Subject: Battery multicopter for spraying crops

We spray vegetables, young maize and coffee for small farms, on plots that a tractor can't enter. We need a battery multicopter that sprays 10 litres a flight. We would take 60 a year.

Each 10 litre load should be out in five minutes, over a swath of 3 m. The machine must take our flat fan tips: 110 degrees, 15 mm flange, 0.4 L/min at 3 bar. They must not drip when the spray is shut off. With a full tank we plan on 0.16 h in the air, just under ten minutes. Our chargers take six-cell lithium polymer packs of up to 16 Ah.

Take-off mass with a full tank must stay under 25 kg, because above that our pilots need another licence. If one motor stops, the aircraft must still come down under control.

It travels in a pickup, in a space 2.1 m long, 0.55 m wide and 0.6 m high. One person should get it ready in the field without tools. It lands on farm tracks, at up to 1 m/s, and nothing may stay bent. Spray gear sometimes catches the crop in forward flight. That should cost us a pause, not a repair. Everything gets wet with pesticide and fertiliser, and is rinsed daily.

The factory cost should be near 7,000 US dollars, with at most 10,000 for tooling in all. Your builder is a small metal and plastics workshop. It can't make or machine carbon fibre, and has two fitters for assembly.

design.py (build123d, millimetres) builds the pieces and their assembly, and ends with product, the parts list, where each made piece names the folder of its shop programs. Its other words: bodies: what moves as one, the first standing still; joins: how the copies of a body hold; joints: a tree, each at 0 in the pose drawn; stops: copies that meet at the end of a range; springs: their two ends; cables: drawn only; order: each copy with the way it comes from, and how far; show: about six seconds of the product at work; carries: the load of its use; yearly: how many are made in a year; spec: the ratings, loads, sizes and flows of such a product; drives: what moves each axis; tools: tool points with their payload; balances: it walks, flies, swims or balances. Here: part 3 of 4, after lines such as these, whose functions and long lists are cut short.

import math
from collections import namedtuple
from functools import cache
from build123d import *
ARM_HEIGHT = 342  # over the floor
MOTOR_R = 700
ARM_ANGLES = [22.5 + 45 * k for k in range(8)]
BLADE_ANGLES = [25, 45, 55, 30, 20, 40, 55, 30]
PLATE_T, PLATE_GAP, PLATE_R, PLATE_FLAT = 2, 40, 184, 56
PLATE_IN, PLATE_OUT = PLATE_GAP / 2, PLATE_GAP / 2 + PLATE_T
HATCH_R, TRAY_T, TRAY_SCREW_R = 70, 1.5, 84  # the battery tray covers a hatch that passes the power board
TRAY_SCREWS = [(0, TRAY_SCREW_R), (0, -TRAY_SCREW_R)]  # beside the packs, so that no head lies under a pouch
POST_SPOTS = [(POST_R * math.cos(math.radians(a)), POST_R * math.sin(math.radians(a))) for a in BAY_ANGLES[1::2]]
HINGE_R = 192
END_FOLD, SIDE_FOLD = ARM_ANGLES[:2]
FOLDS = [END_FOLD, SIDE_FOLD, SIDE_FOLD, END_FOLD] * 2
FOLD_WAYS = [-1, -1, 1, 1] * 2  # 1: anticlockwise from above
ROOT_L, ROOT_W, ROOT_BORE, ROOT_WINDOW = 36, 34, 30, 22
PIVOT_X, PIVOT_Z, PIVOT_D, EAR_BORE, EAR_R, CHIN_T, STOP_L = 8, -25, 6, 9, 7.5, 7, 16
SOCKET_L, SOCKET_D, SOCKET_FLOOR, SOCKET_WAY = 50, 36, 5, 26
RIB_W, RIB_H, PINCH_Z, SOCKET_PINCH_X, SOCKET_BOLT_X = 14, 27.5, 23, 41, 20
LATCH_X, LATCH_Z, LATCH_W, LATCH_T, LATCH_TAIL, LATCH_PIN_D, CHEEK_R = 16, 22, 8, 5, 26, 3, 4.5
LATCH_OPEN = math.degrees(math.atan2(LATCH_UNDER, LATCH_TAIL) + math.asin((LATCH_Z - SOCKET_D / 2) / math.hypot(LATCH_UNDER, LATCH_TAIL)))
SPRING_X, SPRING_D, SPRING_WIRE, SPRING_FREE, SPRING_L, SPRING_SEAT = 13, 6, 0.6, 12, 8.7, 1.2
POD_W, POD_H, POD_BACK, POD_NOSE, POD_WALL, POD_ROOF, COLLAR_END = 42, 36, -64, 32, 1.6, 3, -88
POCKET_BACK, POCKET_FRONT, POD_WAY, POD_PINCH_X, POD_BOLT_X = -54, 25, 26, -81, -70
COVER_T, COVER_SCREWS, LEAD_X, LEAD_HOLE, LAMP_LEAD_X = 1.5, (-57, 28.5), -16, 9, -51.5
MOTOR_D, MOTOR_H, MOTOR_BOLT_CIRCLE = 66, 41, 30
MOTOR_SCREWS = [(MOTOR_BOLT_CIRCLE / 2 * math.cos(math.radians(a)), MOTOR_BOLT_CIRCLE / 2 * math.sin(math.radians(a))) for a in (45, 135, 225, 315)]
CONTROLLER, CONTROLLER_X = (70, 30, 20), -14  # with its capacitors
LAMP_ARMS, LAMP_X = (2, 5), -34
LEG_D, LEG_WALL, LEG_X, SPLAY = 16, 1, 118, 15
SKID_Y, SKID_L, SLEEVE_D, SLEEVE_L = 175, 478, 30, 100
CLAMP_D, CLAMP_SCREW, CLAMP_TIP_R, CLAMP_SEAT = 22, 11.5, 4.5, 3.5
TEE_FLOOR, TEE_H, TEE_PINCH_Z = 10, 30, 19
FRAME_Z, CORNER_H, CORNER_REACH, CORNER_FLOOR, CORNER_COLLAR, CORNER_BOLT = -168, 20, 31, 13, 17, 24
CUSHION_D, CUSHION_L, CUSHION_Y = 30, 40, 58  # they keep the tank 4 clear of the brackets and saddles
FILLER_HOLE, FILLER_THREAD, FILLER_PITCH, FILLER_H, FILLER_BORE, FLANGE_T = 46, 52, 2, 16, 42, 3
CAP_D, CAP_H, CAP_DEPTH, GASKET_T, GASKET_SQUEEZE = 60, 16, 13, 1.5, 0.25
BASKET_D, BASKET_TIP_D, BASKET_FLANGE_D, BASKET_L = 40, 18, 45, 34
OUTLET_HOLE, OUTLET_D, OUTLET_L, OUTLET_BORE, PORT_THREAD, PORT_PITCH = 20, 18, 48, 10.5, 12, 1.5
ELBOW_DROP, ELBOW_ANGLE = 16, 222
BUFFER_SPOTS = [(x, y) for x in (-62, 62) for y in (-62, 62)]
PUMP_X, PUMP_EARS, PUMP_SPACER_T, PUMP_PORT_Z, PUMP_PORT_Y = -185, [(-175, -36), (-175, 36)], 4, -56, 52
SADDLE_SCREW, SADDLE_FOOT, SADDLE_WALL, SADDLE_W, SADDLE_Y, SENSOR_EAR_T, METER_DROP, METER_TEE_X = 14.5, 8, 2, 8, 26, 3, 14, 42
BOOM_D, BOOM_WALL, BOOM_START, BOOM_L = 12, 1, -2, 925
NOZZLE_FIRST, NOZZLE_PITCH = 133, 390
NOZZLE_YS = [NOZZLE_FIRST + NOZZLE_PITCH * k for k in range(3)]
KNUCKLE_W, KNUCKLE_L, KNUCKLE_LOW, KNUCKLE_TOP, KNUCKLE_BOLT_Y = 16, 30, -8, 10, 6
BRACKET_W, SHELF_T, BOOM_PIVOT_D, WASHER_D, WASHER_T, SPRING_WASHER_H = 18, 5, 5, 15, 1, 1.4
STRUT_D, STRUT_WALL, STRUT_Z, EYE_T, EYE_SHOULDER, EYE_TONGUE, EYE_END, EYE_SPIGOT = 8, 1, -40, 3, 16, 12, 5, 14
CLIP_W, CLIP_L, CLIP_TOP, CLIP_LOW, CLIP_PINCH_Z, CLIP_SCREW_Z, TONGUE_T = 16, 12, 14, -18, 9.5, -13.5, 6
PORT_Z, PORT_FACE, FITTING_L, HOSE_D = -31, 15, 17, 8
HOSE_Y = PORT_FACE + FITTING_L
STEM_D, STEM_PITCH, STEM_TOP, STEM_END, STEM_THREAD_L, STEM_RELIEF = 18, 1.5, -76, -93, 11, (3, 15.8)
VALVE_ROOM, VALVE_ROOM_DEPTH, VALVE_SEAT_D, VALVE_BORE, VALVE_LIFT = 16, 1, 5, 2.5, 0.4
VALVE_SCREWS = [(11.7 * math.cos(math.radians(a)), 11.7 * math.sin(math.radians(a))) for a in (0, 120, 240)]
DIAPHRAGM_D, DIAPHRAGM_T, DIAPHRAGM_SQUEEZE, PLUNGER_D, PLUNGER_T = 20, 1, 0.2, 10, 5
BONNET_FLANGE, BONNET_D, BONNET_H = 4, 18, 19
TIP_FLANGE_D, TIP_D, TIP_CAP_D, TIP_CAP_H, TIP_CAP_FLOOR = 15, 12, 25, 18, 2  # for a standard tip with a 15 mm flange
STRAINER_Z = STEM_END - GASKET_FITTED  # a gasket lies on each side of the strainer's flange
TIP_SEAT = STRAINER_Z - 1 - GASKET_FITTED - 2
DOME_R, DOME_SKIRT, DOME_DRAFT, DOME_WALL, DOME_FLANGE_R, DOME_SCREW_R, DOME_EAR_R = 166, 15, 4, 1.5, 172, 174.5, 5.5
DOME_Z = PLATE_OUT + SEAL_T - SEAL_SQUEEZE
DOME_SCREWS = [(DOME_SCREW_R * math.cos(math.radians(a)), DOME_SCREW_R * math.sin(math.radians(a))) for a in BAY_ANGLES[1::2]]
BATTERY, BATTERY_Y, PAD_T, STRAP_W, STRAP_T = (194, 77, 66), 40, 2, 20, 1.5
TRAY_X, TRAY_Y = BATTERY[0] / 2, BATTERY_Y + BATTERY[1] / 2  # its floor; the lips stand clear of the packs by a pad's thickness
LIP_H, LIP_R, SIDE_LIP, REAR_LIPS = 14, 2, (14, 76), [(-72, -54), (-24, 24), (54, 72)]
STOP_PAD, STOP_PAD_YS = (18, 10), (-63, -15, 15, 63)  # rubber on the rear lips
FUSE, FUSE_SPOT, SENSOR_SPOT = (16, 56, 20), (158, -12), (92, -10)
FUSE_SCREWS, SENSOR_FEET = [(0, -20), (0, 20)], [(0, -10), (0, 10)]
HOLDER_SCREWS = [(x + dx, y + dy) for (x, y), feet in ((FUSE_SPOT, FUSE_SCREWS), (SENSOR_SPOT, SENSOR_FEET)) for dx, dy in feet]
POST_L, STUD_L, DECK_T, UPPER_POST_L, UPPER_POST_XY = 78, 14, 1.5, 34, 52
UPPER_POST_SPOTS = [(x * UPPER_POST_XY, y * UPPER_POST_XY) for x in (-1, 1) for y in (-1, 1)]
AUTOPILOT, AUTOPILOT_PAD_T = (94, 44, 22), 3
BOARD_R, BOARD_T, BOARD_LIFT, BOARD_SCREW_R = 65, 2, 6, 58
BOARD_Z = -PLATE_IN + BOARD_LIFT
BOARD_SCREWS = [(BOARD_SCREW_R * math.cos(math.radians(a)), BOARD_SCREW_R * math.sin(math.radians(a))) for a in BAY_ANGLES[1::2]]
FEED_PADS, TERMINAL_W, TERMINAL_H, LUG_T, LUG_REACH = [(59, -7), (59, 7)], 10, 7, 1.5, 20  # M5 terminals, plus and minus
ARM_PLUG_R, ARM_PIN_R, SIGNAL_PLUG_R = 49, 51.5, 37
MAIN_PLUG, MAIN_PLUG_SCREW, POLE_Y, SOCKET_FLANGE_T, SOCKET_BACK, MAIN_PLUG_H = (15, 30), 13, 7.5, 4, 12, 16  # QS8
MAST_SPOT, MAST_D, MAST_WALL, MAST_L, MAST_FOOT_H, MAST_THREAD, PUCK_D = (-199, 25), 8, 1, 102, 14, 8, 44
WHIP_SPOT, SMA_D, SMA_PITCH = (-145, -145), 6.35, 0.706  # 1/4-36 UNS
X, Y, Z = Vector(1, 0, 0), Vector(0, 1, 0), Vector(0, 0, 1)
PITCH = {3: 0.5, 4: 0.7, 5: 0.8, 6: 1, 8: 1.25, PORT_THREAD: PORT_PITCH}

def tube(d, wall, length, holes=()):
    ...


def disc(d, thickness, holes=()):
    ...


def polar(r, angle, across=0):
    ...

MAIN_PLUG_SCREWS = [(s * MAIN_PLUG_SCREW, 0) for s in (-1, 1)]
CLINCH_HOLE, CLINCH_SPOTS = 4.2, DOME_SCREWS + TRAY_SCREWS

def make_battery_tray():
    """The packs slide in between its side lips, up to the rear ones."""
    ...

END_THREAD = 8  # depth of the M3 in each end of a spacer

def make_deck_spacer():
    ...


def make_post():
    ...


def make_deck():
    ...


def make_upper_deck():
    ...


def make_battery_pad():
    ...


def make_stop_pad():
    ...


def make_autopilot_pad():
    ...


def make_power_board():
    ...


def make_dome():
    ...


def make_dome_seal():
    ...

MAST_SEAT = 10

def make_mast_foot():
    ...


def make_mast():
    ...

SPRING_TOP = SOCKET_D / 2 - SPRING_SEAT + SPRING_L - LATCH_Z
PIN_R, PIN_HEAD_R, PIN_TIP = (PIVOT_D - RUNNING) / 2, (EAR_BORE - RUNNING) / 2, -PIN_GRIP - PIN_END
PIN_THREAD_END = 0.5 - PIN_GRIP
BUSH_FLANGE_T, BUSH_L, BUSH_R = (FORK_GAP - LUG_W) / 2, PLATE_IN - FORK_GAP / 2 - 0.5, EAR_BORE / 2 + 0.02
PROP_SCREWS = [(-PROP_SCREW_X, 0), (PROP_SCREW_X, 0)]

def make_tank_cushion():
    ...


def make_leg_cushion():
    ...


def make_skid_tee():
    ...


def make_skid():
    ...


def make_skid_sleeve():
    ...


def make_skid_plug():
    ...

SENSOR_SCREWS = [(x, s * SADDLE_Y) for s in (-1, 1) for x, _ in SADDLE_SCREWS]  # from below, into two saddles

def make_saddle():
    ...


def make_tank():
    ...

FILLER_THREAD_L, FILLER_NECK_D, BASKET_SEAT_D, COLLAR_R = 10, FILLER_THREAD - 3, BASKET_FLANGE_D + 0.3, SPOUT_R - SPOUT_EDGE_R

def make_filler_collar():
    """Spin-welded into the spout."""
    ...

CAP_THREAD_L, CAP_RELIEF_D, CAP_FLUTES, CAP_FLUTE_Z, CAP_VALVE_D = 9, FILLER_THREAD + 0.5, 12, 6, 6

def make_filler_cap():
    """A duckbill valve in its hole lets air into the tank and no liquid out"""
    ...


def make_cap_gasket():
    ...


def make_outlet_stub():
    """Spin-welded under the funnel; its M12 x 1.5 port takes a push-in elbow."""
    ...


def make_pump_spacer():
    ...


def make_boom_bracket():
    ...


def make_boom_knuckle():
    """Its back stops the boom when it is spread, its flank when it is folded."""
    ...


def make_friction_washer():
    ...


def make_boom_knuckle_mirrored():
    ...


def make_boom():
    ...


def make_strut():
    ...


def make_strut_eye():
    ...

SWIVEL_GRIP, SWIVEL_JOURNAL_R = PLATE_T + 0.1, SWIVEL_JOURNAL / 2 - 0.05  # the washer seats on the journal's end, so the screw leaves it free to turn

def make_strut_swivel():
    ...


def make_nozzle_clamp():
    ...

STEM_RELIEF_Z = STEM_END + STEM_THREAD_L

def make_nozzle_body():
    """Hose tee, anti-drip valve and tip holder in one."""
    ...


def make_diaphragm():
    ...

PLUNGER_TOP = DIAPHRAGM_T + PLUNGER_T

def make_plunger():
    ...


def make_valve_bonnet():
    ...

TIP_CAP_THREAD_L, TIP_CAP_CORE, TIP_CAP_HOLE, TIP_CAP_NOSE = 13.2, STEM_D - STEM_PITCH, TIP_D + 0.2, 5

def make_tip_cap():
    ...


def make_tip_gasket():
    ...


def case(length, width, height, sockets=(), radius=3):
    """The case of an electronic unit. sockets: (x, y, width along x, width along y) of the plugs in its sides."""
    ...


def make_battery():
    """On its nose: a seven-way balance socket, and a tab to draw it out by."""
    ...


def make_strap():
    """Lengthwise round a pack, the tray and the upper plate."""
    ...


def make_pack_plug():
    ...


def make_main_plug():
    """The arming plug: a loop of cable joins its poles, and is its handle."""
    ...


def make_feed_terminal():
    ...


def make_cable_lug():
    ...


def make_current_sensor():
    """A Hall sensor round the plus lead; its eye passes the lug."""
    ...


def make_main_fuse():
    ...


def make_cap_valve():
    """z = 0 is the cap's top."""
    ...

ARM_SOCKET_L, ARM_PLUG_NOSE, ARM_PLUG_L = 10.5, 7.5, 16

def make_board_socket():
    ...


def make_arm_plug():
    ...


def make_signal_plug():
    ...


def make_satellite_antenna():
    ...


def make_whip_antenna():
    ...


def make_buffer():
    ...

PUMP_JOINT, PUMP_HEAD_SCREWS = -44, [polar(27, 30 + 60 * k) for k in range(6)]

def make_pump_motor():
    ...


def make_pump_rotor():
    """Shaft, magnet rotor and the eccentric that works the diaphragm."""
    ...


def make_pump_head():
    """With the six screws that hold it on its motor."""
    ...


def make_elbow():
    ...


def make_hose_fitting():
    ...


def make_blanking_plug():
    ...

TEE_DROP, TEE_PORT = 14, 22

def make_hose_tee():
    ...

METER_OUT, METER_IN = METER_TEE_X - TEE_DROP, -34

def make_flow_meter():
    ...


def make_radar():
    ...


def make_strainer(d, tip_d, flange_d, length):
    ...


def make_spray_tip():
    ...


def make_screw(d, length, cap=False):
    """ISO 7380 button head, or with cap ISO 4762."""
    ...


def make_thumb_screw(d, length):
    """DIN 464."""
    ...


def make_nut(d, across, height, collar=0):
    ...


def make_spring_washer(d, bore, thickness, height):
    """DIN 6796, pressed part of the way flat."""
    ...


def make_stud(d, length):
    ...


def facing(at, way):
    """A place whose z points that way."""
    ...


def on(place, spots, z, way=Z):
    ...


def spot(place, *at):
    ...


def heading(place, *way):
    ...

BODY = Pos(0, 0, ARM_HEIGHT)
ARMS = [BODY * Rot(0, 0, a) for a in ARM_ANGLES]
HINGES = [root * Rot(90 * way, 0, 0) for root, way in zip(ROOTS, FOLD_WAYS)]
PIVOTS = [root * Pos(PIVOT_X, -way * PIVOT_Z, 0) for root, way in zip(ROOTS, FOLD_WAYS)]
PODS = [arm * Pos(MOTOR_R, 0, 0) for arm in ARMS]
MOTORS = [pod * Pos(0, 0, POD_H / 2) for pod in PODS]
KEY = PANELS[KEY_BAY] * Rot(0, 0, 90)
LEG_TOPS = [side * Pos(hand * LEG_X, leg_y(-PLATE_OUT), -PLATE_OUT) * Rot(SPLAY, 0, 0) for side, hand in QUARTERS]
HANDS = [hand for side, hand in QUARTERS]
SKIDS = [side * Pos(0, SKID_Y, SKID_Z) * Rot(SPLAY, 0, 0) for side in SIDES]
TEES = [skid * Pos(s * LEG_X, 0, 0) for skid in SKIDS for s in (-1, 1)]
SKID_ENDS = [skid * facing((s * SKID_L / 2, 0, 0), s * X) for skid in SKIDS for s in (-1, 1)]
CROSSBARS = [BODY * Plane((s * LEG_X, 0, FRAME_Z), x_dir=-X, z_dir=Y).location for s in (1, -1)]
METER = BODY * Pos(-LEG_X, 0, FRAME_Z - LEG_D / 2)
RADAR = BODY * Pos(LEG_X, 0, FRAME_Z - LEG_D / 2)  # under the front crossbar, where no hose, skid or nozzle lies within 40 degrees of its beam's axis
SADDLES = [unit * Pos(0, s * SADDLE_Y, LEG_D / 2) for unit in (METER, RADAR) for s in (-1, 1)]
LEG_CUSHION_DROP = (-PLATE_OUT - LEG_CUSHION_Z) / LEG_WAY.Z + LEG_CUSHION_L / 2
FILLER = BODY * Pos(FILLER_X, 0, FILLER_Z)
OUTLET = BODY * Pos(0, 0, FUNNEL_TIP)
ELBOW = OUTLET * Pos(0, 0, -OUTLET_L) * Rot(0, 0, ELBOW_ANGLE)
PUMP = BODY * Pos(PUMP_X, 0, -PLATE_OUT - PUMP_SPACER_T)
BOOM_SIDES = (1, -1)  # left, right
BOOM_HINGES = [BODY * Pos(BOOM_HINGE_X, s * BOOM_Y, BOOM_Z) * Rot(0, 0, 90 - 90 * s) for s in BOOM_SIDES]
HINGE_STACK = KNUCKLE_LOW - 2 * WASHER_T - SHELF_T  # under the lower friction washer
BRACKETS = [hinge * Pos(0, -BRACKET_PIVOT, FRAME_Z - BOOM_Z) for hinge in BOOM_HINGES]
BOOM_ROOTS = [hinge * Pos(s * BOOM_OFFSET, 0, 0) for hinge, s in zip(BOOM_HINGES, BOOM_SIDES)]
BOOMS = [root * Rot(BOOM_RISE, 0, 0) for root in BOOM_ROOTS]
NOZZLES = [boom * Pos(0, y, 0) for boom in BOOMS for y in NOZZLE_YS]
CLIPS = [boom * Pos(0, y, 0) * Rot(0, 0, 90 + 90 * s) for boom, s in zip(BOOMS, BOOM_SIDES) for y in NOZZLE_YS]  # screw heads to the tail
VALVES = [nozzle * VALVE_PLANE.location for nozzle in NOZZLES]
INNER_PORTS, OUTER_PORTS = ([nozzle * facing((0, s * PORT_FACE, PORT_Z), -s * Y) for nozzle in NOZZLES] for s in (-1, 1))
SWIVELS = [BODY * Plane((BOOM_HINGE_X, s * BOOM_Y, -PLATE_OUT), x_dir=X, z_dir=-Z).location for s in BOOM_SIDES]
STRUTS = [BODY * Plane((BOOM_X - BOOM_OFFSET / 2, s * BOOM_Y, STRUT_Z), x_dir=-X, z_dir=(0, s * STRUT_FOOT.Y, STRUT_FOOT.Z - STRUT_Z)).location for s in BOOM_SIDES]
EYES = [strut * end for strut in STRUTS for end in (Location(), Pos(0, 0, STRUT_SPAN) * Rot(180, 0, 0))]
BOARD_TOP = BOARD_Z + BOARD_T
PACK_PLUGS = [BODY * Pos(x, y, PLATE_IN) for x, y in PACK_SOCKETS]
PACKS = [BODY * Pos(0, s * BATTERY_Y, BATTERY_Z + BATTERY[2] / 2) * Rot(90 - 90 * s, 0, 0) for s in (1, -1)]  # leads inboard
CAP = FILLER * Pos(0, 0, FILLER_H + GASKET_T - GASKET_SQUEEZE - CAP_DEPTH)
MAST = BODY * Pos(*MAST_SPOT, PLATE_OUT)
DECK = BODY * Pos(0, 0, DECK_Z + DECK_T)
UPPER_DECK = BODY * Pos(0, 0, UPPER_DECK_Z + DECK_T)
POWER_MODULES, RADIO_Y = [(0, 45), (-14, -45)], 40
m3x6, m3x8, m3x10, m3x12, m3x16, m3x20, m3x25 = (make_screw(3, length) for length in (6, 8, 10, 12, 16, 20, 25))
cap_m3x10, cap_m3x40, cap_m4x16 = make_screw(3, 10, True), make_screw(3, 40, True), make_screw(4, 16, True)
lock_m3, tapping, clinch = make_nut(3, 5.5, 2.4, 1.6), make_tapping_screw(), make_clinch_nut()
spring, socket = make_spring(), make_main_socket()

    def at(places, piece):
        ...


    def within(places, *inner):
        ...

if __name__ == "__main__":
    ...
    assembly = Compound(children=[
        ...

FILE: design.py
        *at(within(CROSSBARS, *(Pos(0, 0, s * CUSHION_Y - CUSHION_L / 2) for s in (-1, 1))), make_tank_cushion()),  # Tank cushion
        *at(within(LEG_TOPS, Pos(0, 0, -LEG_CUSHION_DROP)), make_leg_cushion()),  # Leg cushion
        *at(TEES, make_skid_tee()),  # Skid tee
        *at(within(TEES, facing((0, CLAMP_D / 2, 0), Y)), make_screw(3, 30, True)),  # Skid bolt
        *at(within(TEES, facing((0, -CLAMP_D / 2, 0), -Y)), lock_m3),  # Skid nut
        *at(within(TEES, *(facing((s * CLAMP_SCREW, CLAMP_SEAT, TEE_PINCH_Z), Y) for s in (-1, 1))), cap_m3x10),  # Tee pinch screw
        *at(within(SKIDS, facing((-SKID_L / 2, 0, 0), X)), make_skid()),  # Skid
        *at(within(SKID_ENDS, Pos(0, 0, -SLEEVE_L)), make_skid_sleeve()),  # Skid sleeve
        *at(SKID_ENDS, make_skid_plug()),  # Skid plug

        BODY * make_tank(),  # Tank-1
        FILLER * make_filler_collar(),  # Filler collar-1
        FILLER * Pos(0, 0, FILLER_H - GASKET_SQUEEZE) * make_cap_gasket(),  # Cap gasket-1
        CAP * make_filler_cap(),  # Filler cap-1
        CAP * Pos(0, 0, CAP_H) * make_cap_valve(),  # Cap valve-1
        OUTLET * make_outlet_stub(),  # Outlet stub-1
        FILLER * facing((0, 0, FILLER_H - 1), -Z) * make_strainer(BASKET_D, BASKET_TIP_D, BASKET_FLANGE_D, BASKET_L),  # Filler basket-1
        ELBOW * make_elbow(),  # Outlet elbow-1
        *at(on(BODY, BUFFER_SPOTS, -PLATE_OUT), make_buffer()),  # Tank buffer
        *at(on(BODY, BUFFER_SPOTS, -PLATE_IN), make_screw(4, 6)),  # Buffer screw
        PUMP * make_pump_motor(),  # Pump motor-1
        PUMP * make_pump_rotor(),  # Pump rotor-1
        PUMP * make_pump_head(),  # Pump head-1
        *at(on(BODY, PUMP_EARS, -PLATE_OUT - PUMP_SPACER_T), make_pump_spacer()),  # Pump spacer
        *at(on(BODY, PUMP_EARS, -PLATE_IN), m3x12),  # Pump screw
        METER * make_flow_meter(),  # Flow meter-1
        METER * Pos(METER_OUT, 0, -METER_DROP) * Rot(0, -90, 0) * make_hose_tee(),  # Hose tee-1
        RADAR * make_radar(),  # Terrain radar-1
        *at(SADDLES, make_saddle()),  # Saddle
        *at(on(METER, SENSOR_SCREWS, -SENSOR_EAR_T, -Z) + on(RADAR, SENSOR_SCREWS, -SENSOR_EAR_T, -Z), m3x10),  # Saddle screw

        *at(BRACKETS, make_boom_bracket()),  # Boom bracket
        *at(within(BRACKETS, facing((0, -CLAMP_SCREW, -CLAMP_SEAT), -Z)), cap_m3x10),  # Bracket pinch screw
        BOOM_HINGES[0] * make_boom_knuckle(),  # Left knuckle-1
        BOOM_HINGES[1] * make_boom_knuckle_mirrored(),  # Right knuckle-1
        *at(within(BOOM_HINGES, Pos(0, 0, KNUCKLE_LOW - WASHER_T), Pos(0, 0, HINGE_STACK)), make_friction_washer()),  # Friction washer
        *at(within(BOOM_HINGES, facing((0, 0, HINGE_STACK), -Z)), make_spring_washer(11, 5.3, 1.2, SPRING_WASHER_H)),  # Spring washer
        *at(within(BOOM_HINGES, facing((0, 0, HINGE_STACK - SPRING_WASHER_H), -Z)), make_screw(5, 30, True)),  # Boom pivot screw
        *at(within(BOOM_HINGES, Pos(0, 0, KNUCKLE_TOP)), make_nut(5, 8, 2.5)),  # Boom jam nut
        *at(within(BOOMS, Plane((0, BOOM_START, 0), x_dir=Z, z_dir=Y).location), make_boom()),  # Boom
        *at(within(BOOM_ROOTS, Pos(0, KNUCKLE_BOLT_Y, KNUCKLE_TOP)), m3x25),  # Boom bolt
        *at(within(BOOM_ROOTS, facing((0, KNUCKLE_BOLT_Y, KNUCKLE_LOW), -Z)), lock_m3),  # Boom nut
        *at(SWIVELS, make_strut_swivel()),  # Strut swivel
        *at(within(SWIVELS, facing((0, 0, -SWIVEL_GRIP), -Z)), disc(10, 1, [([(0, 0)], 5.3)])),  # Swivel washer
        *at(within(SWIVELS, facing((0, 0, -SWIVEL_GRIP - 1), -Z)), make_screw(5, 12)),  # Swivel bolt
        *at(within(STRUTS, Pos(0, 0, EYE_SHOULDER)), make_strut()),  # Strut
        *at(EYES, make_strut_eye()),  # Strut eye
        *at(within(EYES[0::2], facing((-EYE_T / 2, 0, 0), -X)), m3x10),  # Swivel screw
        *at(within(EYES[1::2], facing((EYE_T / 2, 0, 0), X)), m3x20),  # Strut screw
        *at(CLIPS, make_nozzle_clamp()),  # Nozzle clamp
        *at(within([clip for k, clip in enumerate(CLIPS) if k % 3 != 1], facing((CLIP_W / 2, 0, CLIP_PINCH_Z), X)), m3x16),  # Clamp pinch screw
        *at(within(CLIPS, facing((CLIP_W / 2, 0, CLIP_SCREW_Z), X)), m3x16),  # Nozzle screw
        *at(NOZZLES, make_nozzle_body()),  # Nozzle body
        *at(INNER_PORTS + [port for k, port in enumerate(OUTER_PORTS) if k % 3 != 2], make_hose_fitting()),  # Hose fitting
        *at(OUTER_PORTS[2::3], make_blanking_plug()),  # Blanking plug
        *at(VALVES, make_diaphragm()),  # Diaphragm
        *at(within(VALVES, Pos(0, 0, DIAPHRAGM_T)), make_plunger()),  # Plunger
        *at(within(VALVES, Pos(0, 0, PLUNGER_TOP)), spring),  # Valve spring
        *at(VALVES, make_valve_bonnet()),  # Valve bonnet
        *at([p for valve in VALVES for p in on(valve, VALVE_SCREWS, BONNET_FLANGE)], tapping),  # Bonnet screw
        *at(within(NOZZLES, Pos(0, 0, STRAINER_Z)), make_strainer(8.4, 8.4, TIP_FLANGE_D, 18)),  # Tip strainer
        *at(within(NOZZLES, Pos(0, 0, STEM_END - GASKET_T + GASKET_SQUEEZE / 2), Pos(0, 0, TIP_SEAT + 2 - GASKET_SQUEEZE / 2)), make_tip_gasket()),  # Tip gasket
        *at(within(NOZZLES, Pos(0, 0, TIP_SEAT)), make_spray_tip()),  # Spray tip
        *at(within(NOZZLES, Pos(0, 0, TIP_SEAT - TIP_CAP_FLOOR)), make_tip_cap()),  # Tip cap

        *at(on(BODY, BOARD_SCREWS, -PLATE_OUT), tube(CLINCH_HOLE, 0.6, PLATE_T + BOARD_LIFT)),  # Board standoff
        BODY * Pos(0, 0, BOARD_Z) * make_power_board(),  # Power board-1
        *at(on(BODY, BOARD_SCREWS, BOARD_TOP), m3x6),  # Board screw
        *at(within(ARMS, Pos(ARM_PLUG_R, 0, BOARD_TOP)), make_board_socket()),  # Board socket
        *at(within(ARMS, Pos(ARM_PLUG_R + ARM_SOCKET_L, 0, BOARD_TOP)), make_arm_plug()),  # Arm plug
        *at(within(ARMS, Pos(SIGNAL_PLUG_R, 0, BOARD_TOP)), make_signal_plug()),  # Signal plug
        *at(on(BODY, FEED_PADS, BOARD_TOP), make_feed_terminal()),  # Feed terminal
        *at([BODY * Pos(x, y, BOARD_TOP + TERMINAL_H) for x, y in FEED_PADS], make_cable_lug()),  # Cable lug
        *at(on(BODY, FEED_PADS, BOARD_TOP + TERMINAL_H + LUG_T), make_screw(5, 8)),  # Terminal screw
        BODY * Pos(*FUSE_SPOT, -PLATE_IN) * make_main_fuse(),  # Main fuse-1
        BODY * Pos(*SENSOR_SPOT, -PLATE_IN) * make_current_sensor(),  # Current sensor-1
        *at(on(BODY, HOLDER_SCREWS, -PLATE_OUT, -Z), m3x6),  # Holder screw
        KEY * socket,  # Main socket-1
        KEY * make_main_plug(),  # Main plug-1
        *at(PACK_PLUGS, socket),  # Pack socket
        *at(PACK_PLUGS, make_pack_plug()),  # Pack plug
        *at([p for place in (KEY, *PACK_PLUGS) for p in on(place, MAIN_PLUG_SCREWS, PLATE_T)], m3x6),  # Main socket screw
        BODY * Pos(0, 0, PLATE_OUT) * make_battery_tray(),  # Battery tray-1
        *at(on(BODY, TRAY_SCREWS, PLATE_OUT + TRAY_T), m3x6),  # Tray screw
        *at(on(BODY, [(0, BATTERY_Y), (0, -BATTERY_Y)], PLATE_OUT + TRAY_T), make_battery_pad()),  # Battery pad
        *at([BODY * Plane((-TRAY_X - PAD_T, y, PLATE_OUT + LIP_H - STOP_PAD[1] / 2), x_dir=Y, z_dir=X).location for y in STOP_PAD_YS], make_stop_pad()),  # Stop pad
        *at(PACKS, make_battery()),  # Battery
        *at(on(BODY, [(0, BATTERY_Y), (0, -BATTERY_Y)], PLATE_IN), make_strap()),  # Battery strap
        *at(on(BODY, POST_SPOTS, PLATE_IN + (PLATE_T + STUD_L) / 2), make_stud(3, STUD_L)),  # Post stud
        *at(on(BODY, POST_SPOTS, PLATE_OUT), make_post()),  # Post
        DECK * Pos(0, 0, -DECK_T) * make_deck(),  # Deck-1
        *at(on(DECK, UPPER_POST_SPOTS, 0), make_deck_spacer()),  # Deck spacer
        UPPER_DECK * Pos(0, 0, -DECK_T) * make_upper_deck(),  # Upper deck-1
        *at(on(DECK, UPPER_POST_SPOTS, -DECK_T, -Z) + on(DECK, POST_SPOTS, 0) + on(UPPER_DECK, UPPER_POST_SPOTS, 0), m3x8),  # Deck screw
        DECK * make_autopilot_pad(),  # Autopilot pad-1

        DECK * Pos(0, 0, AUTOPILOT_PAD_T) * case(*AUTOPILOT, [(0, 0, 100, 30), (0, 0, 70, 50)]),  # Flight controller-1
        *at(on(DECK, POWER_MODULES, 0), case(52, 30, 14, [(0, 0, 58, 12)])),  # Power module
        UPPER_DECK * case(60, 40, 15, [(0, 0, 66, 24)]),  # Positioning unit-1
        UPPER_DECK * Pos(0, RADIO_Y, 0) * case(46, 25, 13, [(0, 0, 52, 10)]),  # Receiver-1
        UPPER_DECK * Pos(0, -RADIO_Y, 0) * case(54, 28, 12, [(0, 0, 60, 10)]),  # Telemetry radio-1
        MAST * make_mast_foot(),  # Mast foot-1
        MAST * facing((0, 0, -PLATE_T), -Z) * make_nut(8, 13, 4),  # Mast nut-1
        MAST * Pos(0, 0, MAST_FOOT_H - MAST_SEAT) * make_mast(),  # Mast-1
        MAST * Pos(0, 0, MAST_FOOT_H - MAST_SEAT + MAST_L) * make_satellite_antenna(),  # Satellite antenna-1
        BODY * Pos(*WHIP_SPOT, -PLATE_OUT) * make_whip_antenna(),  # Whip antenna-1
        BODY * Pos(*WHIP_SPOT, -PLATE_IN) * make_nut(SMA_D, 8, 2),  # Antenna nut-1
        BODY * Pos(0, 0, PLATE_OUT) * make_dome_seal(),  # Dome seal-1
        BODY * Pos(0, 0, DOME_Z) * make_dome(),  # Dome-1
        *at(on(BODY, DOME_SCREWS, DOME_Z + DOME_WALL), make_thumb_screw(3, 8)),  # Dome screw
    ])


# ---------------------------------------------------------------- product
def named(piece, *numbers):
    return [f"{piece}-{n}" for n in numbers]


def batch(piece, k, count):
    """The k-th lot, from 0, of so many copies."""
    return named(piece, *range(k * count + 1, (k + 1) * count + 1))


def made(name, material, finish, folder=None, **more):
    return {name: {"folder": folder or name.lower().replace(" ", "_"), "material": material, "finish": finish, **more}}


def standard(size, *names, stainless=True):
    """What stands in the spray is stainless."""
    return {name: {"bought": f"{size} stainless" if stainless else size} for name in names}


def unit(name, bought, finish, material, grams, **more):
    return {name: {"bought": bought, "finish": finish, "material": material, "grams": grams, **more}}


def thread(male, d, pitch, start, end):
    return {"male": male, "d": d, "pitch": pitch, "from": list(start), "to": list(end)}


def tapped(d, spots, z0, z1):
    return [thread(False, d, PITCH[d], (x, y, z0), (x, y, z1)) for x, y in spots]


def axial(male, d, pitch, z0, z1):
    return [thread(male, d, pitch, (0, 0, z0), (0, 0, z1))]


ALUMINIUM, HARD_ALUMINIUM, SHEET_ALUMINIUM, ACETAL, STAINLESS = "aluminium 6061-T6", "aluminium 7075-T6", "aluminium 5052-H32", "acetal (POM)", "stainless steel 303"
BLACK, BRIGHT, BLACK_PLASTIC, RED = "#1b1c1e anodised", "aluminium", "#151516 plastic", "#d8382e plastic"
MOTOR = "brushless outrunner motor 6215, 170 rpm/V, 44 V 1400 W, 24 teeth 28 magnets, two 688 bearings"
PUMP_UNIT = "brushless motor with driver and diaphragm pump head, 44 V 60 W, 3.5 L/min, 5 bar pressure switch, 8 mm push-in ports"
MAIN_UNIT = "anti-spark battery connector QS8, 110 A, 300 A peak"
PORT_STUD = axial(True, PORT_THREAD, PORT_PITCH, 0, 8)  # M12 x 1.5, with its own sealing ring

PIECES = {}
for name in ("Lower plate", "Upper plate", "Arm tube", "Motor pod", "Pod cover", "Propeller washer", "Deck", "Upper deck", "Leg socket", "Mirrored leg socket",
             "Frame corner", "Mirrored frame corner", "Skid tee", "Saddle", "Boom bracket", "Left knuckle", "Right knuckle", "Strut", "Strut eye", "Strut swivel", "Mast", "Mast foot",
             "Arm root", "Arm socket", "End arm socket", "Latch", "Nozzle clamp", "Pump spacer"):
    PIECES |= made(name, ALUMINIUM, BLACK)
for name in ("Leg", "Crossbar", "Side rail", "Skid", "Boom"):
    PIECES |= made(name, HARD_ALUMINIUM, BLACK)
PIECES |= made("Deck spacer", ALUMINIUM, BRIGHT)
for entry in (
        made("Spacer", ALUMINIUM, BRIGHT, threads=axial(False, 3, 0.5, 0, END_THREAD) + axial(False, 3, 0.5, PLATE_GAP, PLATE_GAP - END_THREAD)),
        made("Post", ALUMINIUM, BRIGHT, threads=axial(False, 3, 0.5, 0, END_THREAD) + axial(False, 3, 0.5, POST_L, POST_L - END_THREAD)),
        made("Pivot pin", STAINLESS, "stainless steel", threads=axial(True, PIVOT_D, PITCH[PIVOT_D], PIN_TIP, PIN_THREAD_END)),
        made("Pivot bush", "phosphor bronze", "bronze"),
        made("Battery tray", SHEET_ALUMINIUM, BLACK),
        made("Side panel", "phenolic laminate", "#2a2b2e plastic"),
        made("Cable panel", "phenolic laminate", "#2a2b2e plastic"),
        made("Key panel", "phenolic laminate", "#2a2b2e plastic"),
        made("Latch spring", "stainless steel 304", "stainless steel", "spring"),
        made("Valve spring", "stainless steel 304", "stainless steel", "spring"),
        made("Dome", "ASA", "#f58a17 plastic"),
        made("Dome seal", "foam", "black rubber"),  # closed-cell EPDM
        made("Battery pad", "rubber EPDM", "black rubber"),
        made("Stop pad", "rubber EPDM", "black rubber"),
        made("Autopilot pad", "foam", "dark grey plastic"),
        made("Friction washer", "phenolic laminate", "#3a2a20 plastic"),
        made("Tank cushion", "rubber EPDM", "black rubber"),
        made("Leg cushion", "rubber EPDM", "black rubber"),
        made("Skid sleeve", "foam", RED),  # firm EVA
        made("Skid plug", ACETAL, RED),
        made("Tank", "HDPE", "#1d1b1c plastic"),
        made("Filler collar", "HDPE", BLACK_PLASTIC, threads=axial(True, FILLER_THREAD, FILLER_PITCH, FILLER_H, FILLER_H - FILLER_THREAD_L)),
        made("Filler cap", "HDPE", "#d9d5bd plastic", threads=axial(False, FILLER_THREAD, FILLER_PITCH, 0, CAP_THREAD_L)),
        made("Cap gasket", "rubber FKM", "black rubber"),
        made("Outlet stub", "HDPE", "#d9d5bd plastic"),
        made("Nozzle body", ACETAL, BLACK_PLASTIC, threads=[
            *axial(True, STEM_D, STEM_PITCH, STEM_END, STEM_RELIEF_Z), thread(False, PORT_THREAD, PORT_PITCH, (0, PORT_FACE, PORT_Z), (0, -PORT_FACE, PORT_Z))]),
        made("Diaphragm", "rubber FKM", "black rubber"),
        made("Tip gasket", "rubber FKM", "black rubber"),
        made("Plunger", ACETAL, "white plastic"),
        made("Valve bonnet", ACETAL, BLACK_PLASTIC),
        made("Tip cap", ACETAL, BLACK_PLASTIC, threads=axial(False, STEM_D, STEM_PITCH, TIP_CAP_H, TIP_CAP_H - TIP_CAP_THREAD_L)),
        made("Power board", "FR4", "green plastic"),

        unit("Motor base", MOTOR, BLACK, "aluminium", 40, threads=tapped(4, MOTOR_SCREWS, 0, 5.5)),
        unit("Motor winding", MOTOR, "copper", "copper", 170),
        unit("Motor bearing", MOTOR, "steel", "steel", 4),
        unit("Motor bell", MOTOR, "#303136 paint", "steel", 112, threads=tapped(3, PROP_SCREWS, MOTOR_H, MOTOR_H - 8)),
        unit("Anticlockwise propeller", "carbon propeller 20 x 6.5 inch, anticlockwise", "#26272a plastic", "carbon fibre", 46),
        unit("Clockwise propeller", "carbon propeller 20 x 6.5 inch, clockwise", "#26272a plastic", "carbon fibre", 46),
        unit("Speed controller", "sensorless brushless speed controller, varnished board without a case, 12 cells, 60 A", "dark grey paint", "aluminium", 40),
        unit("Lamp", "amber LED navigation lamp 12 V 1 W", "#e88a1a plastic", "PC", 12),
        unit("Pump motor", PUMP_UNIT, BLACK, "aluminium", 130, threads=tapped(3, [(x - PUMP_X, y) for x, y in PUMP_EARS], 0, -7) + tapped(3, PUMP_HEAD_SCREWS, PUMP_JOINT, PUMP_JOINT + 7)),
        unit("Pump rotor", PUMP_UNIT, "steel", "steel", 65),
        unit("Pump head", PUMP_UNIT, BLACK_PLASTIC, "PA6-GF30", 105, threads=[thread(True, 3, 0.5, (x, y, PUMP_JOINT), (x, y, PUMP_JOINT + 6)) for x, y in PUMP_HEAD_SCREWS]),
        unit("Flow meter", "turbine flow meter 0.3 to 6 L/min, 12 V", "#8d9090 plastic", "PP", 38,
             threads=[thread(False, PORT_THREAD, PORT_PITCH, (METER_OUT, 0, -METER_DROP), (METER_OUT - 10, 0, -METER_DROP))]),
        unit("Hose tee", "push-in branch tee 8 mm, M12x1.5", BLACK_PLASTIC, ACETAL, 12, threads=PORT_STUD),
        unit("Outlet elbow", "push-in swivel elbow 8 mm, M12x1.5", "#d9d5bd plastic", ACETAL, 10, threads=PORT_STUD),
        unit("Hose fitting", "push-in straight fitting 8 mm, M12x1.5", "#d9d5bd plastic", ACETAL, 4, threads=PORT_STUD),
        unit("Blanking plug", "blanking plug M12x1.5", BLACK_PLASTIC, ACETAL, 3, threads=PORT_STUD),
        unit("Filler basket", "basket strainer 50 mesh", "blue plastic", "PP", 4),
        unit("Cap valve", "duckbill check valve for a 6 mm hole, opens at 2 mbar", "black rubber", "rubber FKM", 0.4),
        unit("Tip strainer", "tip strainer 100 mesh", "green plastic", "PP", 1),
        unit("Spray tip", "flat fan spray tip 110-01, 0.4 L/min at 3 bar, with flats", "#b9bcb8 plastic", ACETAL, 1),
        unit("Tank buffer", "rubber buffer 20 x 10, M4", "black rubber", "rubber", 6, threads=tapped(4, [(0, 0)], 0, -5)),
        unit("Terrain radar", "24 GHz radar altimeter 12 V 1.5 W", BLACK_PLASTIC, "ABS", 48),
        unit("Battery", "lithium polymer battery pack 6S 22.2 V 16 Ah 15C with protection board, thermistor and balance socket", "#2c3e66 plastic", "lithium polymer", 1950),
        unit("Battery strap", "hook-and-loop strap 20 mm", "black fabric", "fabric", 10, flexible=True),
        unit("Main socket", f"{MAIN_UNIT}, panel socket", BLACK_PLASTIC, "PA6", 18, threads=tapped(3, MAIN_PLUG_SCREWS, 0, -SOCKET_FLANGE_T)),
        unit("Pack socket", f"{MAIN_UNIT}, panel socket", BLACK_PLASTIC, "PA6", 18, threads=tapped(3, MAIN_PLUG_SCREWS, 0, -SOCKET_FLANGE_T)),
        unit("Main plug", f"{MAIN_UNIT}, arming plug with a loop", RED, "PA6", 22),
        unit("Pack plug", f"{MAIN_UNIT}, cable plug", "#e0b020 plastic", "PA6", 16),
        unit("Main fuse", "bolt-down fuse 200 A 58 V in its holder", BLACK_PLASTIC, "PA6", 25, threads=tapped(3, FUSE_SCREWS, 0, 6)),
        unit("Current sensor", "Hall current sensor 300 A, 5 V", "blue plastic", "PA6", 18, threads=tapped(3, SENSOR_FEET, 0, 6)),
        unit("Feed terminal", "board power terminal M5, 16 pins, 180 A", "tin", "brass", 5, threads=tapped(5, [(0, 0)], TERMINAL_H, 0)),
        unit("Cable lug", "crimp cable lug 8 AWG, M5", "tin", "copper", 3),
        unit("Board socket", "keyed connector XT60PW-F, 45 A", "#e0b020 plastic", "PA6", 4),
        unit("Arm plug", "keyed connector XT60-M, 45 A", "#e0b020 plastic", "PA6", 3),
        unit("Signal plug", "keyed connector pair JST XH, 3 ways", "white plastic", "PA6", 1),
        unit("Flight controller", "flight controller with inertial unit, barometer and two supply inputs, 5 V 3 W", "#b8bcc0 paint", "aluminium", 75),
        unit("Power module", "power module 60 V to 5 V 3 A", "dark grey paint", "aluminium", 30),
        unit("Positioning unit", "RTK satellite receiver 5 V 1 W", "#b8bcc0 paint", "aluminium", 40),
        unit("Receiver", "radio control receiver 2.4 GHz, 5 V 0.5 W", BLACK_PLASTIC, "ABS", 14),
        unit("Telemetry radio", "telemetry radio 915 MHz, 5 V 1 W", BLACK_PLASTIC, "ABS", 22),
        unit("Satellite antenna", "satellite antenna with compass, 5 V", "#3a3440 plastic", "ASA", 30),
        unit("Whip antenna", "whip antenna 915 MHz on an SMA bulkhead", BLACK_PLASTIC, "TPE", 9, threads=axial(True, SMA_D, SMA_PITCH, 8, 0)),
        unit("Antenna nut", "SMA bulkhead nut 1/4-36", "brass", "brass", 0.5, threads=axial(False, SMA_D, SMA_PITCH, 0, 2)),
        unit("Motor lead bush", "nylon cable bush for a 9 mm hole", BLACK_PLASTIC, "PA6", 0.2),
        unit("Panel grommet", "slit rubber grommet for a 12 mm hole", "black rubber", "rubber EPDM", 0.6),
        unit("Dome screw", "knurled thumb screw DIN 464 M3x8", "stainless steel", "stainless steel", 3, threads=axial(True, 3, 0.5, 0, -8)),
        unit("Spring washer", "conical spring washer DIN 6796 M5 stainless", "stainless steel", "stainless steel", 0.7),
        unit("Pivot washer", "conical spring washer DIN 6796 M6 stainless", "stainless steel", "stainless steel", 1.4),

        # Screws in tapped metal, the pivot nuts and the mast nut are set with medium threadlocker, all but the dome's and the boom pivots'
        standard("ISO7380 M3x6", "Board screw", "Main socket screw", "Tray screw", "Holder screw"),
        standard("ISO7380 M3x8", "Spacer screw", "Root screw", "Cover screw", "Deck screw"),
        standard("ISO7380 M3x10", "Swivel screw", "Saddle screw"),
        standard("ISO7380 M3x12", "Lamp screw", "Pump screw"),
        standard("ISO7380 M3x16", "Propeller screw", "Clamp pinch screw", "Nozzle screw"),
        standard("ISO7380 M3x20", "Strut screw"),
        standard("ISO7380 M3x25", "Frame bolt", "Boom bolt"),
        standard("ISO4762 M3x30", "Skid bolt"),
        standard("ISO4762 M3x40", "Arm bolt"),
        standard("ISO7380 M4x6", "Buffer screw"),
        standard("ISO7380 M4x8", "Motor screw"),
        standard("ISO7380 M4x10", "Leg socket screw"),
        standard("ISO4762 M3x10", "Leg pinch screw", "Corner pinch screw", "Tee pinch screw", "Bracket pinch screw"),
        standard("ISO4762 M4x16", "Arm pinch screw"),
        standard("ISO10511 M3", "Arm nut", "Frame nut", "Boom nut", "Skid nut"),
        standard("ISO7040 M6", "Pivot nut"),
        standard("ISO7380 M5x8", "Terminal screw"),
        standard("ISO7380 M5x12", "Swivel bolt"),
        standard("ISO4762 M5x30", "Boom pivot screw"),
        standard("ISO4035 M5", "Boom jam nut"),
        standard("ROD M3x14", "Post stud"),
        standard("ISO4035 M8", "Mast nut"),
        standard("TAPPING 2.2x13", "Bonnet screw"),
        {name: {"bought": size, "material": "stainless steel"} for name, size in (("Latch pin", "ISO2338 3x14"), ("Swivel washer", "ISO7089 M5"))},
        standard("CLINCH M3", "Clinch nut", stainless=False),
        standard("STANDOFF M3x8", "Board standoff", stainless=False)):
    PIECES |= entry

BODIES = {"frame": ["Lower plate-1"], "pump rotor": ["Pump rotor-1"], "filler cap": ["Filler cap-1", "Cap gasket-1", "Cap valve-1"]}
JOINTS, STOPS, SPRINGS, DRIVES, JOINS, CABLES, ORDER, ARM_ORDER = [], [], [], [], [], [], [], []


def put(copies, way, travel=40, **more):
    return {"put": [copies] if isinstance(copies, str) else copies, "from": [round(v, 5) for v in way], "travel": travel, **more}


def group(name, first, *steps):
    return {"group": name, "steps": [{"put": [first]}, *steps]}


def lead(d, finish, *points):
    """points: (body, place, point, direction), the last two in that place's own axes."""
    CABLES.append({"d": d, "finish": finish, "through": [[body, spot(place, *at), heading(place, *way)] for body, place, at, way in points]})


def run(d, finish, *points):
    """A lead that stays on the frame."""
    lead(d, finish, *(("frame", BODY, at, way) for at, way in points))


# Centre body, from the lower plate up
LEG_SOCKETS = named("Leg socket", 1, 2) + named("Mirrored leg socket", 1, 2)
FRAME_CORNERS = named("Frame corner", 1, 2) + named("Mirrored frame corner", 1, 2)
ORDER += [
    {"put": ["Lower plate-1"]},
    put(batch("Board standoff", 0, 4), -Z), put(LEG_SOCKETS, -Z), put(batch("Leg socket screw", 0, 8), Z),
    put(batch("Tank buffer", 0, 4), -Z), put(batch("Buffer screw", 0, 4), Z),
    put(named("Strut swivel", 1, 2), -Z), put(named("Swivel washer", 1, 2), Z), put(named("Swivel bolt", 1, 2), Z), put("Whip antenna-1", -Z), put("Antenna nut-1", Z),
    *(group(f"root {n}", f"Arm root-{n}", {"put": [f"Pivot bush-{n}"], "path": [[0, 0, BUSH_L + 2], [*polar(30, a), 0]]}) for n, a in enumerate(ARM_ANGLES, 1)),
    *(put(f"@root {n}", Z, 60) for n in range(1, 9)), put(batch("Root screw", 0, 32), -Z), put(batch("Spacer", 0, 4), Z, 60), put(batch("Spacer screw", 0, 4), -Z),
    put(["Main fuse-1", "Current sensor-1"], Z, 60), put(batch("Holder screw", 0, 4), -Z),
    # The three sockets come soldered to their leads, and are put in from behind and screwed on from the front; the leads end in lugs.
    group("key panel", "Key panel-1", put("Main socket-1", heading(KEY, 0, 0, -1)), put(named("Main socket screw", 1, 2), heading(KEY, 0, 0, 1))),
    put(batch("Side panel", 0, 5) + batch("Cable panel", 0, 2), Z, 60), put("@key panel", Z, 60),
    group("upper plate", "Upper plate-1", put(batch("Clinch nut", 0, len(CLINCH_SPOTS)), -Z), put("Mast foot-1", Z), put("Mast nut-1", -Z),
          put(named("Pack socket", 1, 2), -Z), put(named("Main socket screw", 3, 4, 5, 6), Z)),
    put("@upper plate", Z), put(batch("Root screw", 1, 32), Z), put(batch("Post stud", 0, 4), Z), put(batch("Post", 0, 4), Z),
    # Pump and power board go into the finished body, and so come out of it again.
    put(named("Pump spacer", 1, 2), -Z), put(["Pump motor-1", "Pump rotor-1", "Pump head-1"], -Z, 80),
    *({"put": [f"Pump screw-{n}"], "path": [[0, 0, 14], [0, -y, 0], [-60, 0, 0]]} for n, (x, y) in enumerate(PUMP_EARS, 1)),
    group("board", "Power board-1", put(batch("Board socket", 0, 8), Z), put(batch("Signal plug", 0, 8), Z), put(named("Feed terminal", 1, 2), Z)),
    put("@board", Z, 130), put(batch("Board screw", 0, 4), Z, 60),
    {"put": named("Cable lug", 1, 2), "path": [[0, 0, 8], [-10, 0, 0], [0, 0, 110]]}, put(named("Terminal screw", 1, 2), Z, 60)]
JOINS += [[copy, "Lower plate-1", "press"] for copy in batch("Board standoff", 0, 4)] + [[copy, "Upper plate-1", "press"] for copy in batch("Clinch nut", 0, len(CLINCH_SPOTS))]
JOINS += [[f"Pivot bush-{n}", f"Arm root-{n}", "press"] for n in range(1, 9)]
JOINS += [[f"Panel grommet-{n}", panel, "press"] for n, panel in enumerate((*named("Cable panel", 1, 2), "Key panel-1"), 1)]
JOINS += [[copy, "Power board-1", "solder"] for copy in batch("Board socket", 0, 8) + batch("Signal plug", 0, 8) + named("Feed terminal", 1, 2)]
PLUGS = [*((f"Arm plug-{n}", f"Board socket-{n}") for n in range(1, 9)), *((f"Pack plug-{n}", f"Pack socket-{n}") for n in (1, 2)), ("Main plug-1", "Main socket-1")]
JOINS += [[plug, socket, "press"] for plug, socket in PLUGS]  # pushed on by hand and held by its sprung contacts

# Arms
UNLATCHED = round(LATCH_OPEN, 1)
BLADES_ALONG = [(a - blade + 90) % 180 - 90 for a, blade in zip(ARM_ANGLES, BLADE_ANGLES)]  # the turn that lays each propeller along its arm


def freed(k):
    return {f"latch {k + 1}": UNLATCHED, f"rotor {k + 1}": BLADES_ALONG[k]}


for k, (arm, hinge, motor) in enumerate(zip(ARMS, HINGES, MOTORS)):
    n, way, out, left, right = k + 1, FOLD_WAYS[k], heading(arm, 1, 0, 0), heading(arm, 0, 1, 0), heading(arm, 0, -1, 0)
    upright, latch_side = heading(hinge, 0, 1, 0), heading(hinge, 0, 0, 1)
    socket = f"{'End arm socket' if FOLDS[k] == END_FOLD else 'Arm socket'}-{FOLDS[:n].count(FOLDS[k])}"
    first = {f"arm fold {n + way}": END_FOLD, **freed(k + way)} if FOLDS[k] == SIDE_FOLD else {}  # a side arm comes to lie beside the end arm
    body, rotor, latch = f"arm {n}", f"rotor {n}", f"latch {n}"
    propeller = f"{('Anticlockwise', 'Clockwise')[k % 2]} propeller-{k // 2 + 1}"
    stator = [f"Motor base-{n}", f"Motor winding-{n}", *batch("Motor bearing", k, 2)]
    lamp = [f"Lamp-{LAMP_ARMS.index(k) + 1}"] if k in LAMP_ARMS else []
    cover_screws = [f"Cover screw-{n}", f"Lamp screw-{LAMP_ARMS.index(k) + 1}" if lamp else f"Cover screw-{8 + n - sum(a < k for a in LAMP_ARMS)}"]
    BODIES[body] = [socket, *(f"{piece}-{n}" for piece in ("Latch pin", "Latch spring", "Arm tube", "Motor pod", "Motor lead bush", "Pod cover", "Speed controller")), *stator, *lamp, *cover_screws,
                    *batch("Arm pinch screw", k, 2), *batch("Arm bolt", k, 2), *batch("Arm nut", k, 2), *batch("Motor screw", k, 4)]
    BODIES[rotor] = [f"Motor bell-{n}", propeller, f"Propeller washer-{n}", *batch("Propeller screw", k, 2)]
    BODIES[latch] = [f"Latch-{n}"]
    # The pivot carries thrust and weight. The latch keeps the spread arm from swinging, and the pivot's friction the folded one.
    JOINTS += [
        {"name": f"arm fold {n}", "type": "hinge", "on": "frame", "moves": body, "at": spot(PIVOTS[k], 0, 0, 0), "axis": upright, "range": [0, FOLDS[k]],
         "after": freed(k) | first, "holds_by": [f"Pivot bush-{n}", socket]},
        {"name": latch, "type": "hinge", "on": body, "moves": latch, "at": spot(hinge, LATCH_X, 0, LATCH_Z), "axis": upright, "range": [0, UNLATCHED]},
        {"name": rotor, "type": "hinge", "on": body, "moves": rotor, "at": spot(motor, 0, 0, 0), "axis": [0, 0, 1]}]
    STOPS += [{"joint": f"arm fold {n}", "at": angle, "between": [socket, f"Arm root-{n}"]} for angle in (0, FOLDS[k])]
    STOPS += [{"joint": latch, "at": angle, "between": [f"Latch-{n}", socket]} for angle in (0, UNLATCHED)]
    SPRINGS.append({"copy": f"Latch spring-{n}", "from": [body, spot(hinge, LATCH_X + SPRING_X, 0, SOCKET_D / 2 - SPRING_SEAT)], "to": [latch, spot(hinge, LATCH_X + SPRING_X, 0, LATCH_Z + SPRING_TOP)]})
    DRIVES.append({"joint": rotor, "by": [f"Motor winding-{n}", f"Motor bell-{n}"], "rated": 1.2, "peak": 1.8, "speed": 6500 * 6})
    JOINS += [[socket, f"Arm tube-{n}", "clamp"], [f"Motor pod-{n}", f"Arm tube-{n}", "clamp"], [f"Latch pin-{n}", socket, "press"],
              [f"Speed controller-{n}", f"Pod cover-{n}", "glue"], [f"Motor lead bush-{n}", f"Motor pod-{n}", "press"]]
    ARM_ORDER += [
        group(f"controller {n}", f"Pod cover-{n}", put(f"Speed controller-{n}", Z)),
        group(body, socket, put(f"Latch spring-{n}", latch_side), put(f"Latch-{n}", latch_side), put(f"Latch pin-{n}", upright), put(f"Arm tube-{n}", out, 70), put(f"Motor pod-{n}", out, 60),
              put(f"Arm bolt-{2 * n - 1}", Z, 60), put(f"Arm nut-{2 * n - 1}", -Z), put(f"Arm pinch screw-{2 * n - 1}", upright),
              put(f"Arm bolt-{2 * n}", left, 60), put(f"Arm nut-{2 * n}", right), put(f"Arm pinch screw-{2 * n}", left),
              put(f"Motor lead bush-{n}", -Z, 50), put([*stator, f"Motor bell-{n}"], Z), put(batch("Motor screw", k, 4), -Z, 60), put(f"@controller {n}", -Z), *(put(copy, -Z) for copy in lamp), put(cover_screws, -Z)),
        {"put": [f"@{body}"], "path": [[6 * v for v in latch_side], [60 * v for v in out]]}, put(f"Pivot pin-{n}", Z, 60), put(f"Pivot washer-{n}", -Z, 20), put(f"Pivot nut-{n}", -Z, 20)]
    # The leads lie in slack bows in the body, which give the 22 mm that the fold draws out. From there to the pod they run in a braided sleeve
    controller_back = MOTOR_R + CONTROLLER_X - CONTROLLER[0] / 2

    def in_arm(y, z):
        return [("frame", arm, (HINGE_R - ROOT_L, 7.5 * way + y, z), X), (body, arm, (HINGE_R + SOCKET_BOLT_X, 7.5 * way + y, z), X), (body, arm, (MOTOR_R + POD_BOLT_X, y, z - 7), X)]

    def bowed(start, heads, y, z):
        return ("frame", arm, start, heads), ("frame", arm, (114, y - 22 * way, z - 4), X), *in_arm(y, z)

    lead(9.5, "black fabric", *in_arm(0, 0))
    for s, finish in ((1, "red rubber"), (-1, "black rubber")):
        lead(3.4, finish, *bowed((ARM_PLUG_R + ARM_SOCKET_L + ARM_PLUG_L, 3.4 * s, BOARD_TOP + 4), X, 1.8 * s, 0), (body, arm, (controller_back, 3.4 * s, -7), X))
    lead(1.8, "white rubber", *bowed((SIGNAL_PLUG_R, 0, BOARD_TOP + 8), (1, 0, 1), 0, 2.6), (body, arm, (controller_back, 0, -3), X))
    for angle in (0, 120, 240):
        x, y = polar(1.8, angle)
        lead(2.6, "black rubber", (body, PODS[k], (LEAD_X + x, y, CONTROLLER[2] - POD_H / 2), Z), (body, motor, (LEAD_X + x, y, 9), Z))
    if lamp:
        lead(1.8, "black rubber", *bowed((SIGNAL_PLUG_R, 3, BOARD_TOP + 8), (1, 0, 1), 0, -2.6), (body, PODS[k], (LAMP_LEAD_X - 5, 0, -9.6), X), (body, PODS[k], (LAMP_LEAD_X, 0, -POD_H / 2 - COVER_T), -Z))

# Tank, its frame, legs and skids
ORDER += [
    group("tank", "Tank-1", put("Filler collar-1", Z), put("Outlet stub-1", -Z, 60), put("Outlet elbow-1", -Z)), put("@tank", -Z, 150),
    group("left rail", "Side rail-1", put("Boom bracket-1", X, 130), put("Bracket pinch screw-1", -Z), put("Frame corner-1", X), put("Mirrored frame corner-1", -X)),
    group("right rail", "Side rail-2", put("Boom bracket-2", X, 130), put("Bracket pinch screw-2", -Z), put("Frame corner-2", -X), put("Mirrored frame corner-2", X)),
    *(group(f"crossbar {k + 1}", f"Crossbar-{k + 1}", put(f"Tank cushion-{2 * k + 1}", -Y, 110), put(f"Tank cushion-{2 * k + 2}", Y, 110)) for k in range(2)),
    group("meter", "Flow meter-1", put("Hose tee-1", X)),
    group("tank frame", "@left rail", put("@crossbar 1", -Y), put("@crossbar 2", -Y), put("@right rail", -Y), put(batch("Frame bolt", 0, 8), Z), put(batch("Frame nut", 0, 8), -Z),
          put(batch("Saddle", 0, 4), Z), put("@meter", -Z), put("Terrain radar-1", -Z), put(batch("Saddle screw", 0, 8), -Z)),
    put("@tank frame", -Z, 160)]
JOINS += [["Filler collar-1", "Tank-1", "weld"], ["Outlet stub-1", "Tank-1", "weld"], ["Filler basket-1", "Filler collar-1", "rests"],
          ["Cap valve-1", "Filler cap-1", "press"], ["Flow meter-1", "Crossbar-2", "clamp"], ["Terrain radar-1", "Crossbar-1", "clamp"]]
JOINTS.append({"name": "filler cap", "type": "screw", "on": "frame", "moves": "filler cap", "at": spot(FILLER, 0, 0, 0), "axis": [0, 0, 1], "pitch": FILLER_PITCH,
               "range": [0, 360 * CAP_THREAD_L / FILLER_PITCH], "comes_out": True, "holds_by": ["Cap gasket-1", "Filler collar-1"]})
for k, (top, hand) in enumerate(zip(LEG_TOPS, HANDS)):
    leg = f"Leg-{k + 1}"
    ORDER += [put(f"Leg cushion-{k + 1}", heading(top, hand, 1, 0), 90), put(leg, heading(top, 0, 0, -1), 200), put([f"Leg pinch screw-{k + 1}", f"Corner pinch screw-{k + 1}"], heading(top, hand, 0, 0), 25)]
    JOINS += [[LEG_SOCKETS[k], leg, "clamp"], [FRAME_CORNERS[k], leg, "clamp"], [f"Skid tee-{2 * (k % 2) + (hand > 0) + 1}", leg, "clamp"],
              [f"Tank cushion-{k + 1}", f"Crossbar-{k // 2 + 1}", "press"], [f"Leg cushion-{k + 1}", leg, "press"],
              *([f"{piece}-{k + 1}", f"Skid-{k // 2 + 1}", how] for piece, how in (("Skid tee", "clamp"), ("Skid sleeve", "press"), ("Skid plug", "press")))]
for k, skid in enumerate(SKIDS):
    ends = [put(f"{piece}-{2 * k + n}", heading(skid, s, 0, 0), 150) for piece in ("Skid tee", "Skid sleeve", "Skid plug") for n, s in ((1, -1), (2, 1))]
    ORDER += [group(f"skid {k + 1}", f"Skid-{k + 1}", *ends), put(f"@skid {k + 1}", heading(skid, 0, 0, -1)), put(batch("Tee pinch screw", k, 4), heading(skid, 0, 1, 0)),
              put(batch("Skid bolt", k, 2), heading(skid, 0, 1, 0)), put(batch("Skid nut", k, 2), heading(skid, 0, -1, 0), 20)]

# Booms
HOSE = "#e4e2cc plastic"  # 8 x 6 polyurethane hose, listed with the cables
for k, (side, word) in enumerate(zip(BOOM_SIDES, ("left", "right"))):
    n, boom, hinge, body = k + 1, BOOMS[k], BOOM_HINGES[k], f"{word} boom"
    knuckle, out, down = f"{word.title()} knuckle-1", heading(boom, 0, 1, 0), heading(boom, 0, 0, -1)
    bodies, inlets, outlets = batch("Nozzle body", k, 3), batch("Hose fitting", k, 3), batch("Hose fitting", 3 + k, 2) + [f"Blanking plug-{n}"]
    BODIES[body] = [
        knuckle, *bodies, *inlets, *outlets, *batch("Strut eye", k, 2), *batch("Clamp pinch screw", k, 2), *batch("Bonnet screw", k, 9), *batch("Tip gasket", k, 6),
        *(f"{piece}-{n}" for piece in ("Boom", "Boom bolt", "Boom nut", "Boom pivot screw", "Spring washer", "Boom jam nut", "Strut", "Strut swivel", "Swivel washer", "Swivel bolt", "Swivel screw", "Strut screw")),
        *(copy for piece in ("Nozzle clamp", "Nozzle screw", "Diaphragm", "Valve spring", "Valve bonnet", "Tip strainer", "Spray tip", "Tip cap") for copy in batch(piece, k, 3))]
    # 2 kN on the friction washers holds about 4 N m, against 1 N m from drag and yaw; the jam nut keeps the setting.
    JOINTS.append({"name": f"{word} boom fold", "type": "hinge", "on": "frame", "moves": body, "at": spot(hinge, 0, 0, 0), "axis": [0, 0, side], "range": [0, 90],
                   "holds_by": [f"Friction washer-{2 * k + 1}", knuckle]})
    STOPS += [{"joint": f"{word} boom fold", "at": angle, "between": [knuckle, f"Boom bracket-{n}"]} for angle in (0, 90)]
    JOINS += [[f"Boom bracket-{n}", f"Side rail-{n}", "clamp"], *([eye, f"Strut-{n}", "glue"] for eye in batch("Strut eye", k, 2)), *([clip, f"Boom-{n}", "clamp"] for clip in batch("Nozzle clamp", k, 3))]
    steps = [put(f"Boom-{n}", out, 50), put(f"Boom bolt-{n}", Z), put(f"Boom nut-{n}", -Z)]
    for i, nozzle in enumerate(bodies):
        m = 3 * k + i + 1
        valve, face = VALVES[m - 1], out
        BODIES[f"plunger {m}"] = [f"Plunger-{m}"]
        # The spring's 6 N shuts it under 0.6 bar. The diaphragm's middle lifts with the plunger, but is drawn flat
        JOINTS.append({"name": f"drip valve {m}", "type": "slide", "on": body, "moves": f"plunger {m}", "at": spot(valve, 0, 0, 0), "axis": face, "range": [0, VALVE_LIFT], "holds_by": "load"})
        STOPS.append({"joint": f"drip valve {m}", "at": VALVE_LIFT, "between": [f"Plunger-{m}", f"Valve bonnet-{m}"]})
        SPRINGS.append({"copy": f"Valve spring-{m}", "from": [body, spot(valve, 0, 0, PLUNGER_TOP + SPRING_L)], "to": [f"plunger {m}", spot(valve, 0, 0, PLUNGER_TOP)]})
        ORDER.append(group(
            f"nozzle {m}", nozzle, put(inlets[i], heading(boom, 0, -1, 0)), put(outlets[i], out),
            *(put(f"{piece}-{m}", face) for piece in ("Diaphragm", "Plunger", "Valve spring", "Valve bonnet")), put(batch("Bonnet screw", m - 1, 3), face),
            *(put(copy, down) for copy in (f"Tip gasket-{2 * m - 1}", f"Tip strainer-{m}", f"Tip gasket-{2 * m}", f"Spray tip-{m}", f"Tip cap-{m}"))))
        steps += [put(f"Nozzle clamp-{m}", out, BOOM_L - NOZZLE_YS[i] + 40), put(f"@nozzle {m}", down), put(f"Nozzle screw-{m}", -X)]
    ORDER += [
        group(body, knuckle, *steps, put(batch("Clamp pinch screw", k, 2), -X)),
        group(f"{word} strut", f"Strut-{n}", put(f"Strut eye-{2 * k + 1}", heading(STRUTS[k], 0, 0, -1)), put(f"Strut eye-{2 * k + 2}", heading(STRUTS[k], 0, 0, 1))),
        put(f"Friction washer-{2 * k + 1}", side * Y), put(f"@{body}", side * Y, 80),
        *({"put": [copy], "path": [[0, 0, -70], [0, 60 * side, 0]]} for copy in (f"Friction washer-{2 * k + 2}", f"Spring washer-{n}", f"Boom pivot screw-{n}")),
        {"put": [f"Boom jam nut-{n}"], "path": [[0, 0, 6], [0, 40 * side, 0]]},
        {"put": [f"@{word} strut"], "path": [[0, 0, 11], [0, 60 * side, 0], [-30, 0, 0]]}, put(f"Swivel screw-{n}", X, 30), put(f"Strut screw-{n}", -X, 30)]
    for start, end, sag in zip(NOZZLE_YS, NOZZLE_YS[1:], ((40, 48), (6, 22))[side > 0]):
        lead(HOSE_D, HOSE, (body, boom, (0, start + HOSE_Y, PORT_Z), Y), (body, boom, (0, (start + end) / 2, PORT_Z - sag), Y), (body, boom, (0, end - HOSE_Y, PORT_Z), Y))
    lead(HOSE_D, HOSE, ("frame", METER, (METER_TEE_X, side * TEE_PORT, -METER_DROP), side * Y), ("frame", METER, (METER_TEE_X + 25, side * 85, -METER_DROP - 16), (0.6, side, -0.5)),
         (body, boom, (0, NOZZLE_FIRST - HOSE_Y, PORT_Z), (0, 1, 0.25)))

# Hoses at the pump: up the right side from the outlet, down the left side to the meter
PUMP_HOSE_Z = spot(PUMP, 0, 0, PUMP_PORT_Z)[2] - ARM_HEIGHT
lead(HOSE_D, HOSE, ("frame", ELBOW, (24, 0, -ELBOW_DROP), X), ("frame", BODY, (-106, -86, -251), (-1, -0.6, 0.25)), ("frame", BODY, (-178, -112, -150), (-0.1, 0, 1)),
     ("frame", BODY, (PUMP_X, -PUMP_PORT_Y, PUMP_HOSE_Z), Y))
run(HOSE_D, HOSE, ((PUMP_X, PUMP_PORT_Y, PUMP_HOSE_Z), Y), ((PUMP_X - 4, 102, -132), -Z), ((-198, 46, FRAME_Z - 20), (-0.2, -1, -0.1)), ((METER_IN - LEG_X, 0, FRAME_Z - LEG_D / 2 - METER_DROP), X))

JOINTS.append({"name": "pump", "type": "hinge", "on": "frame", "moves": "pump rotor", "at": spot(PUMP, 0, 0, 0), "axis": [0, 0, 1]})
DRIVES.append({"joint": "pump", "by": ["Pump motor-1", "Pump rotor-1"], "rated": 0.15, "peak": 0.25, "speed": 3000 * 6})
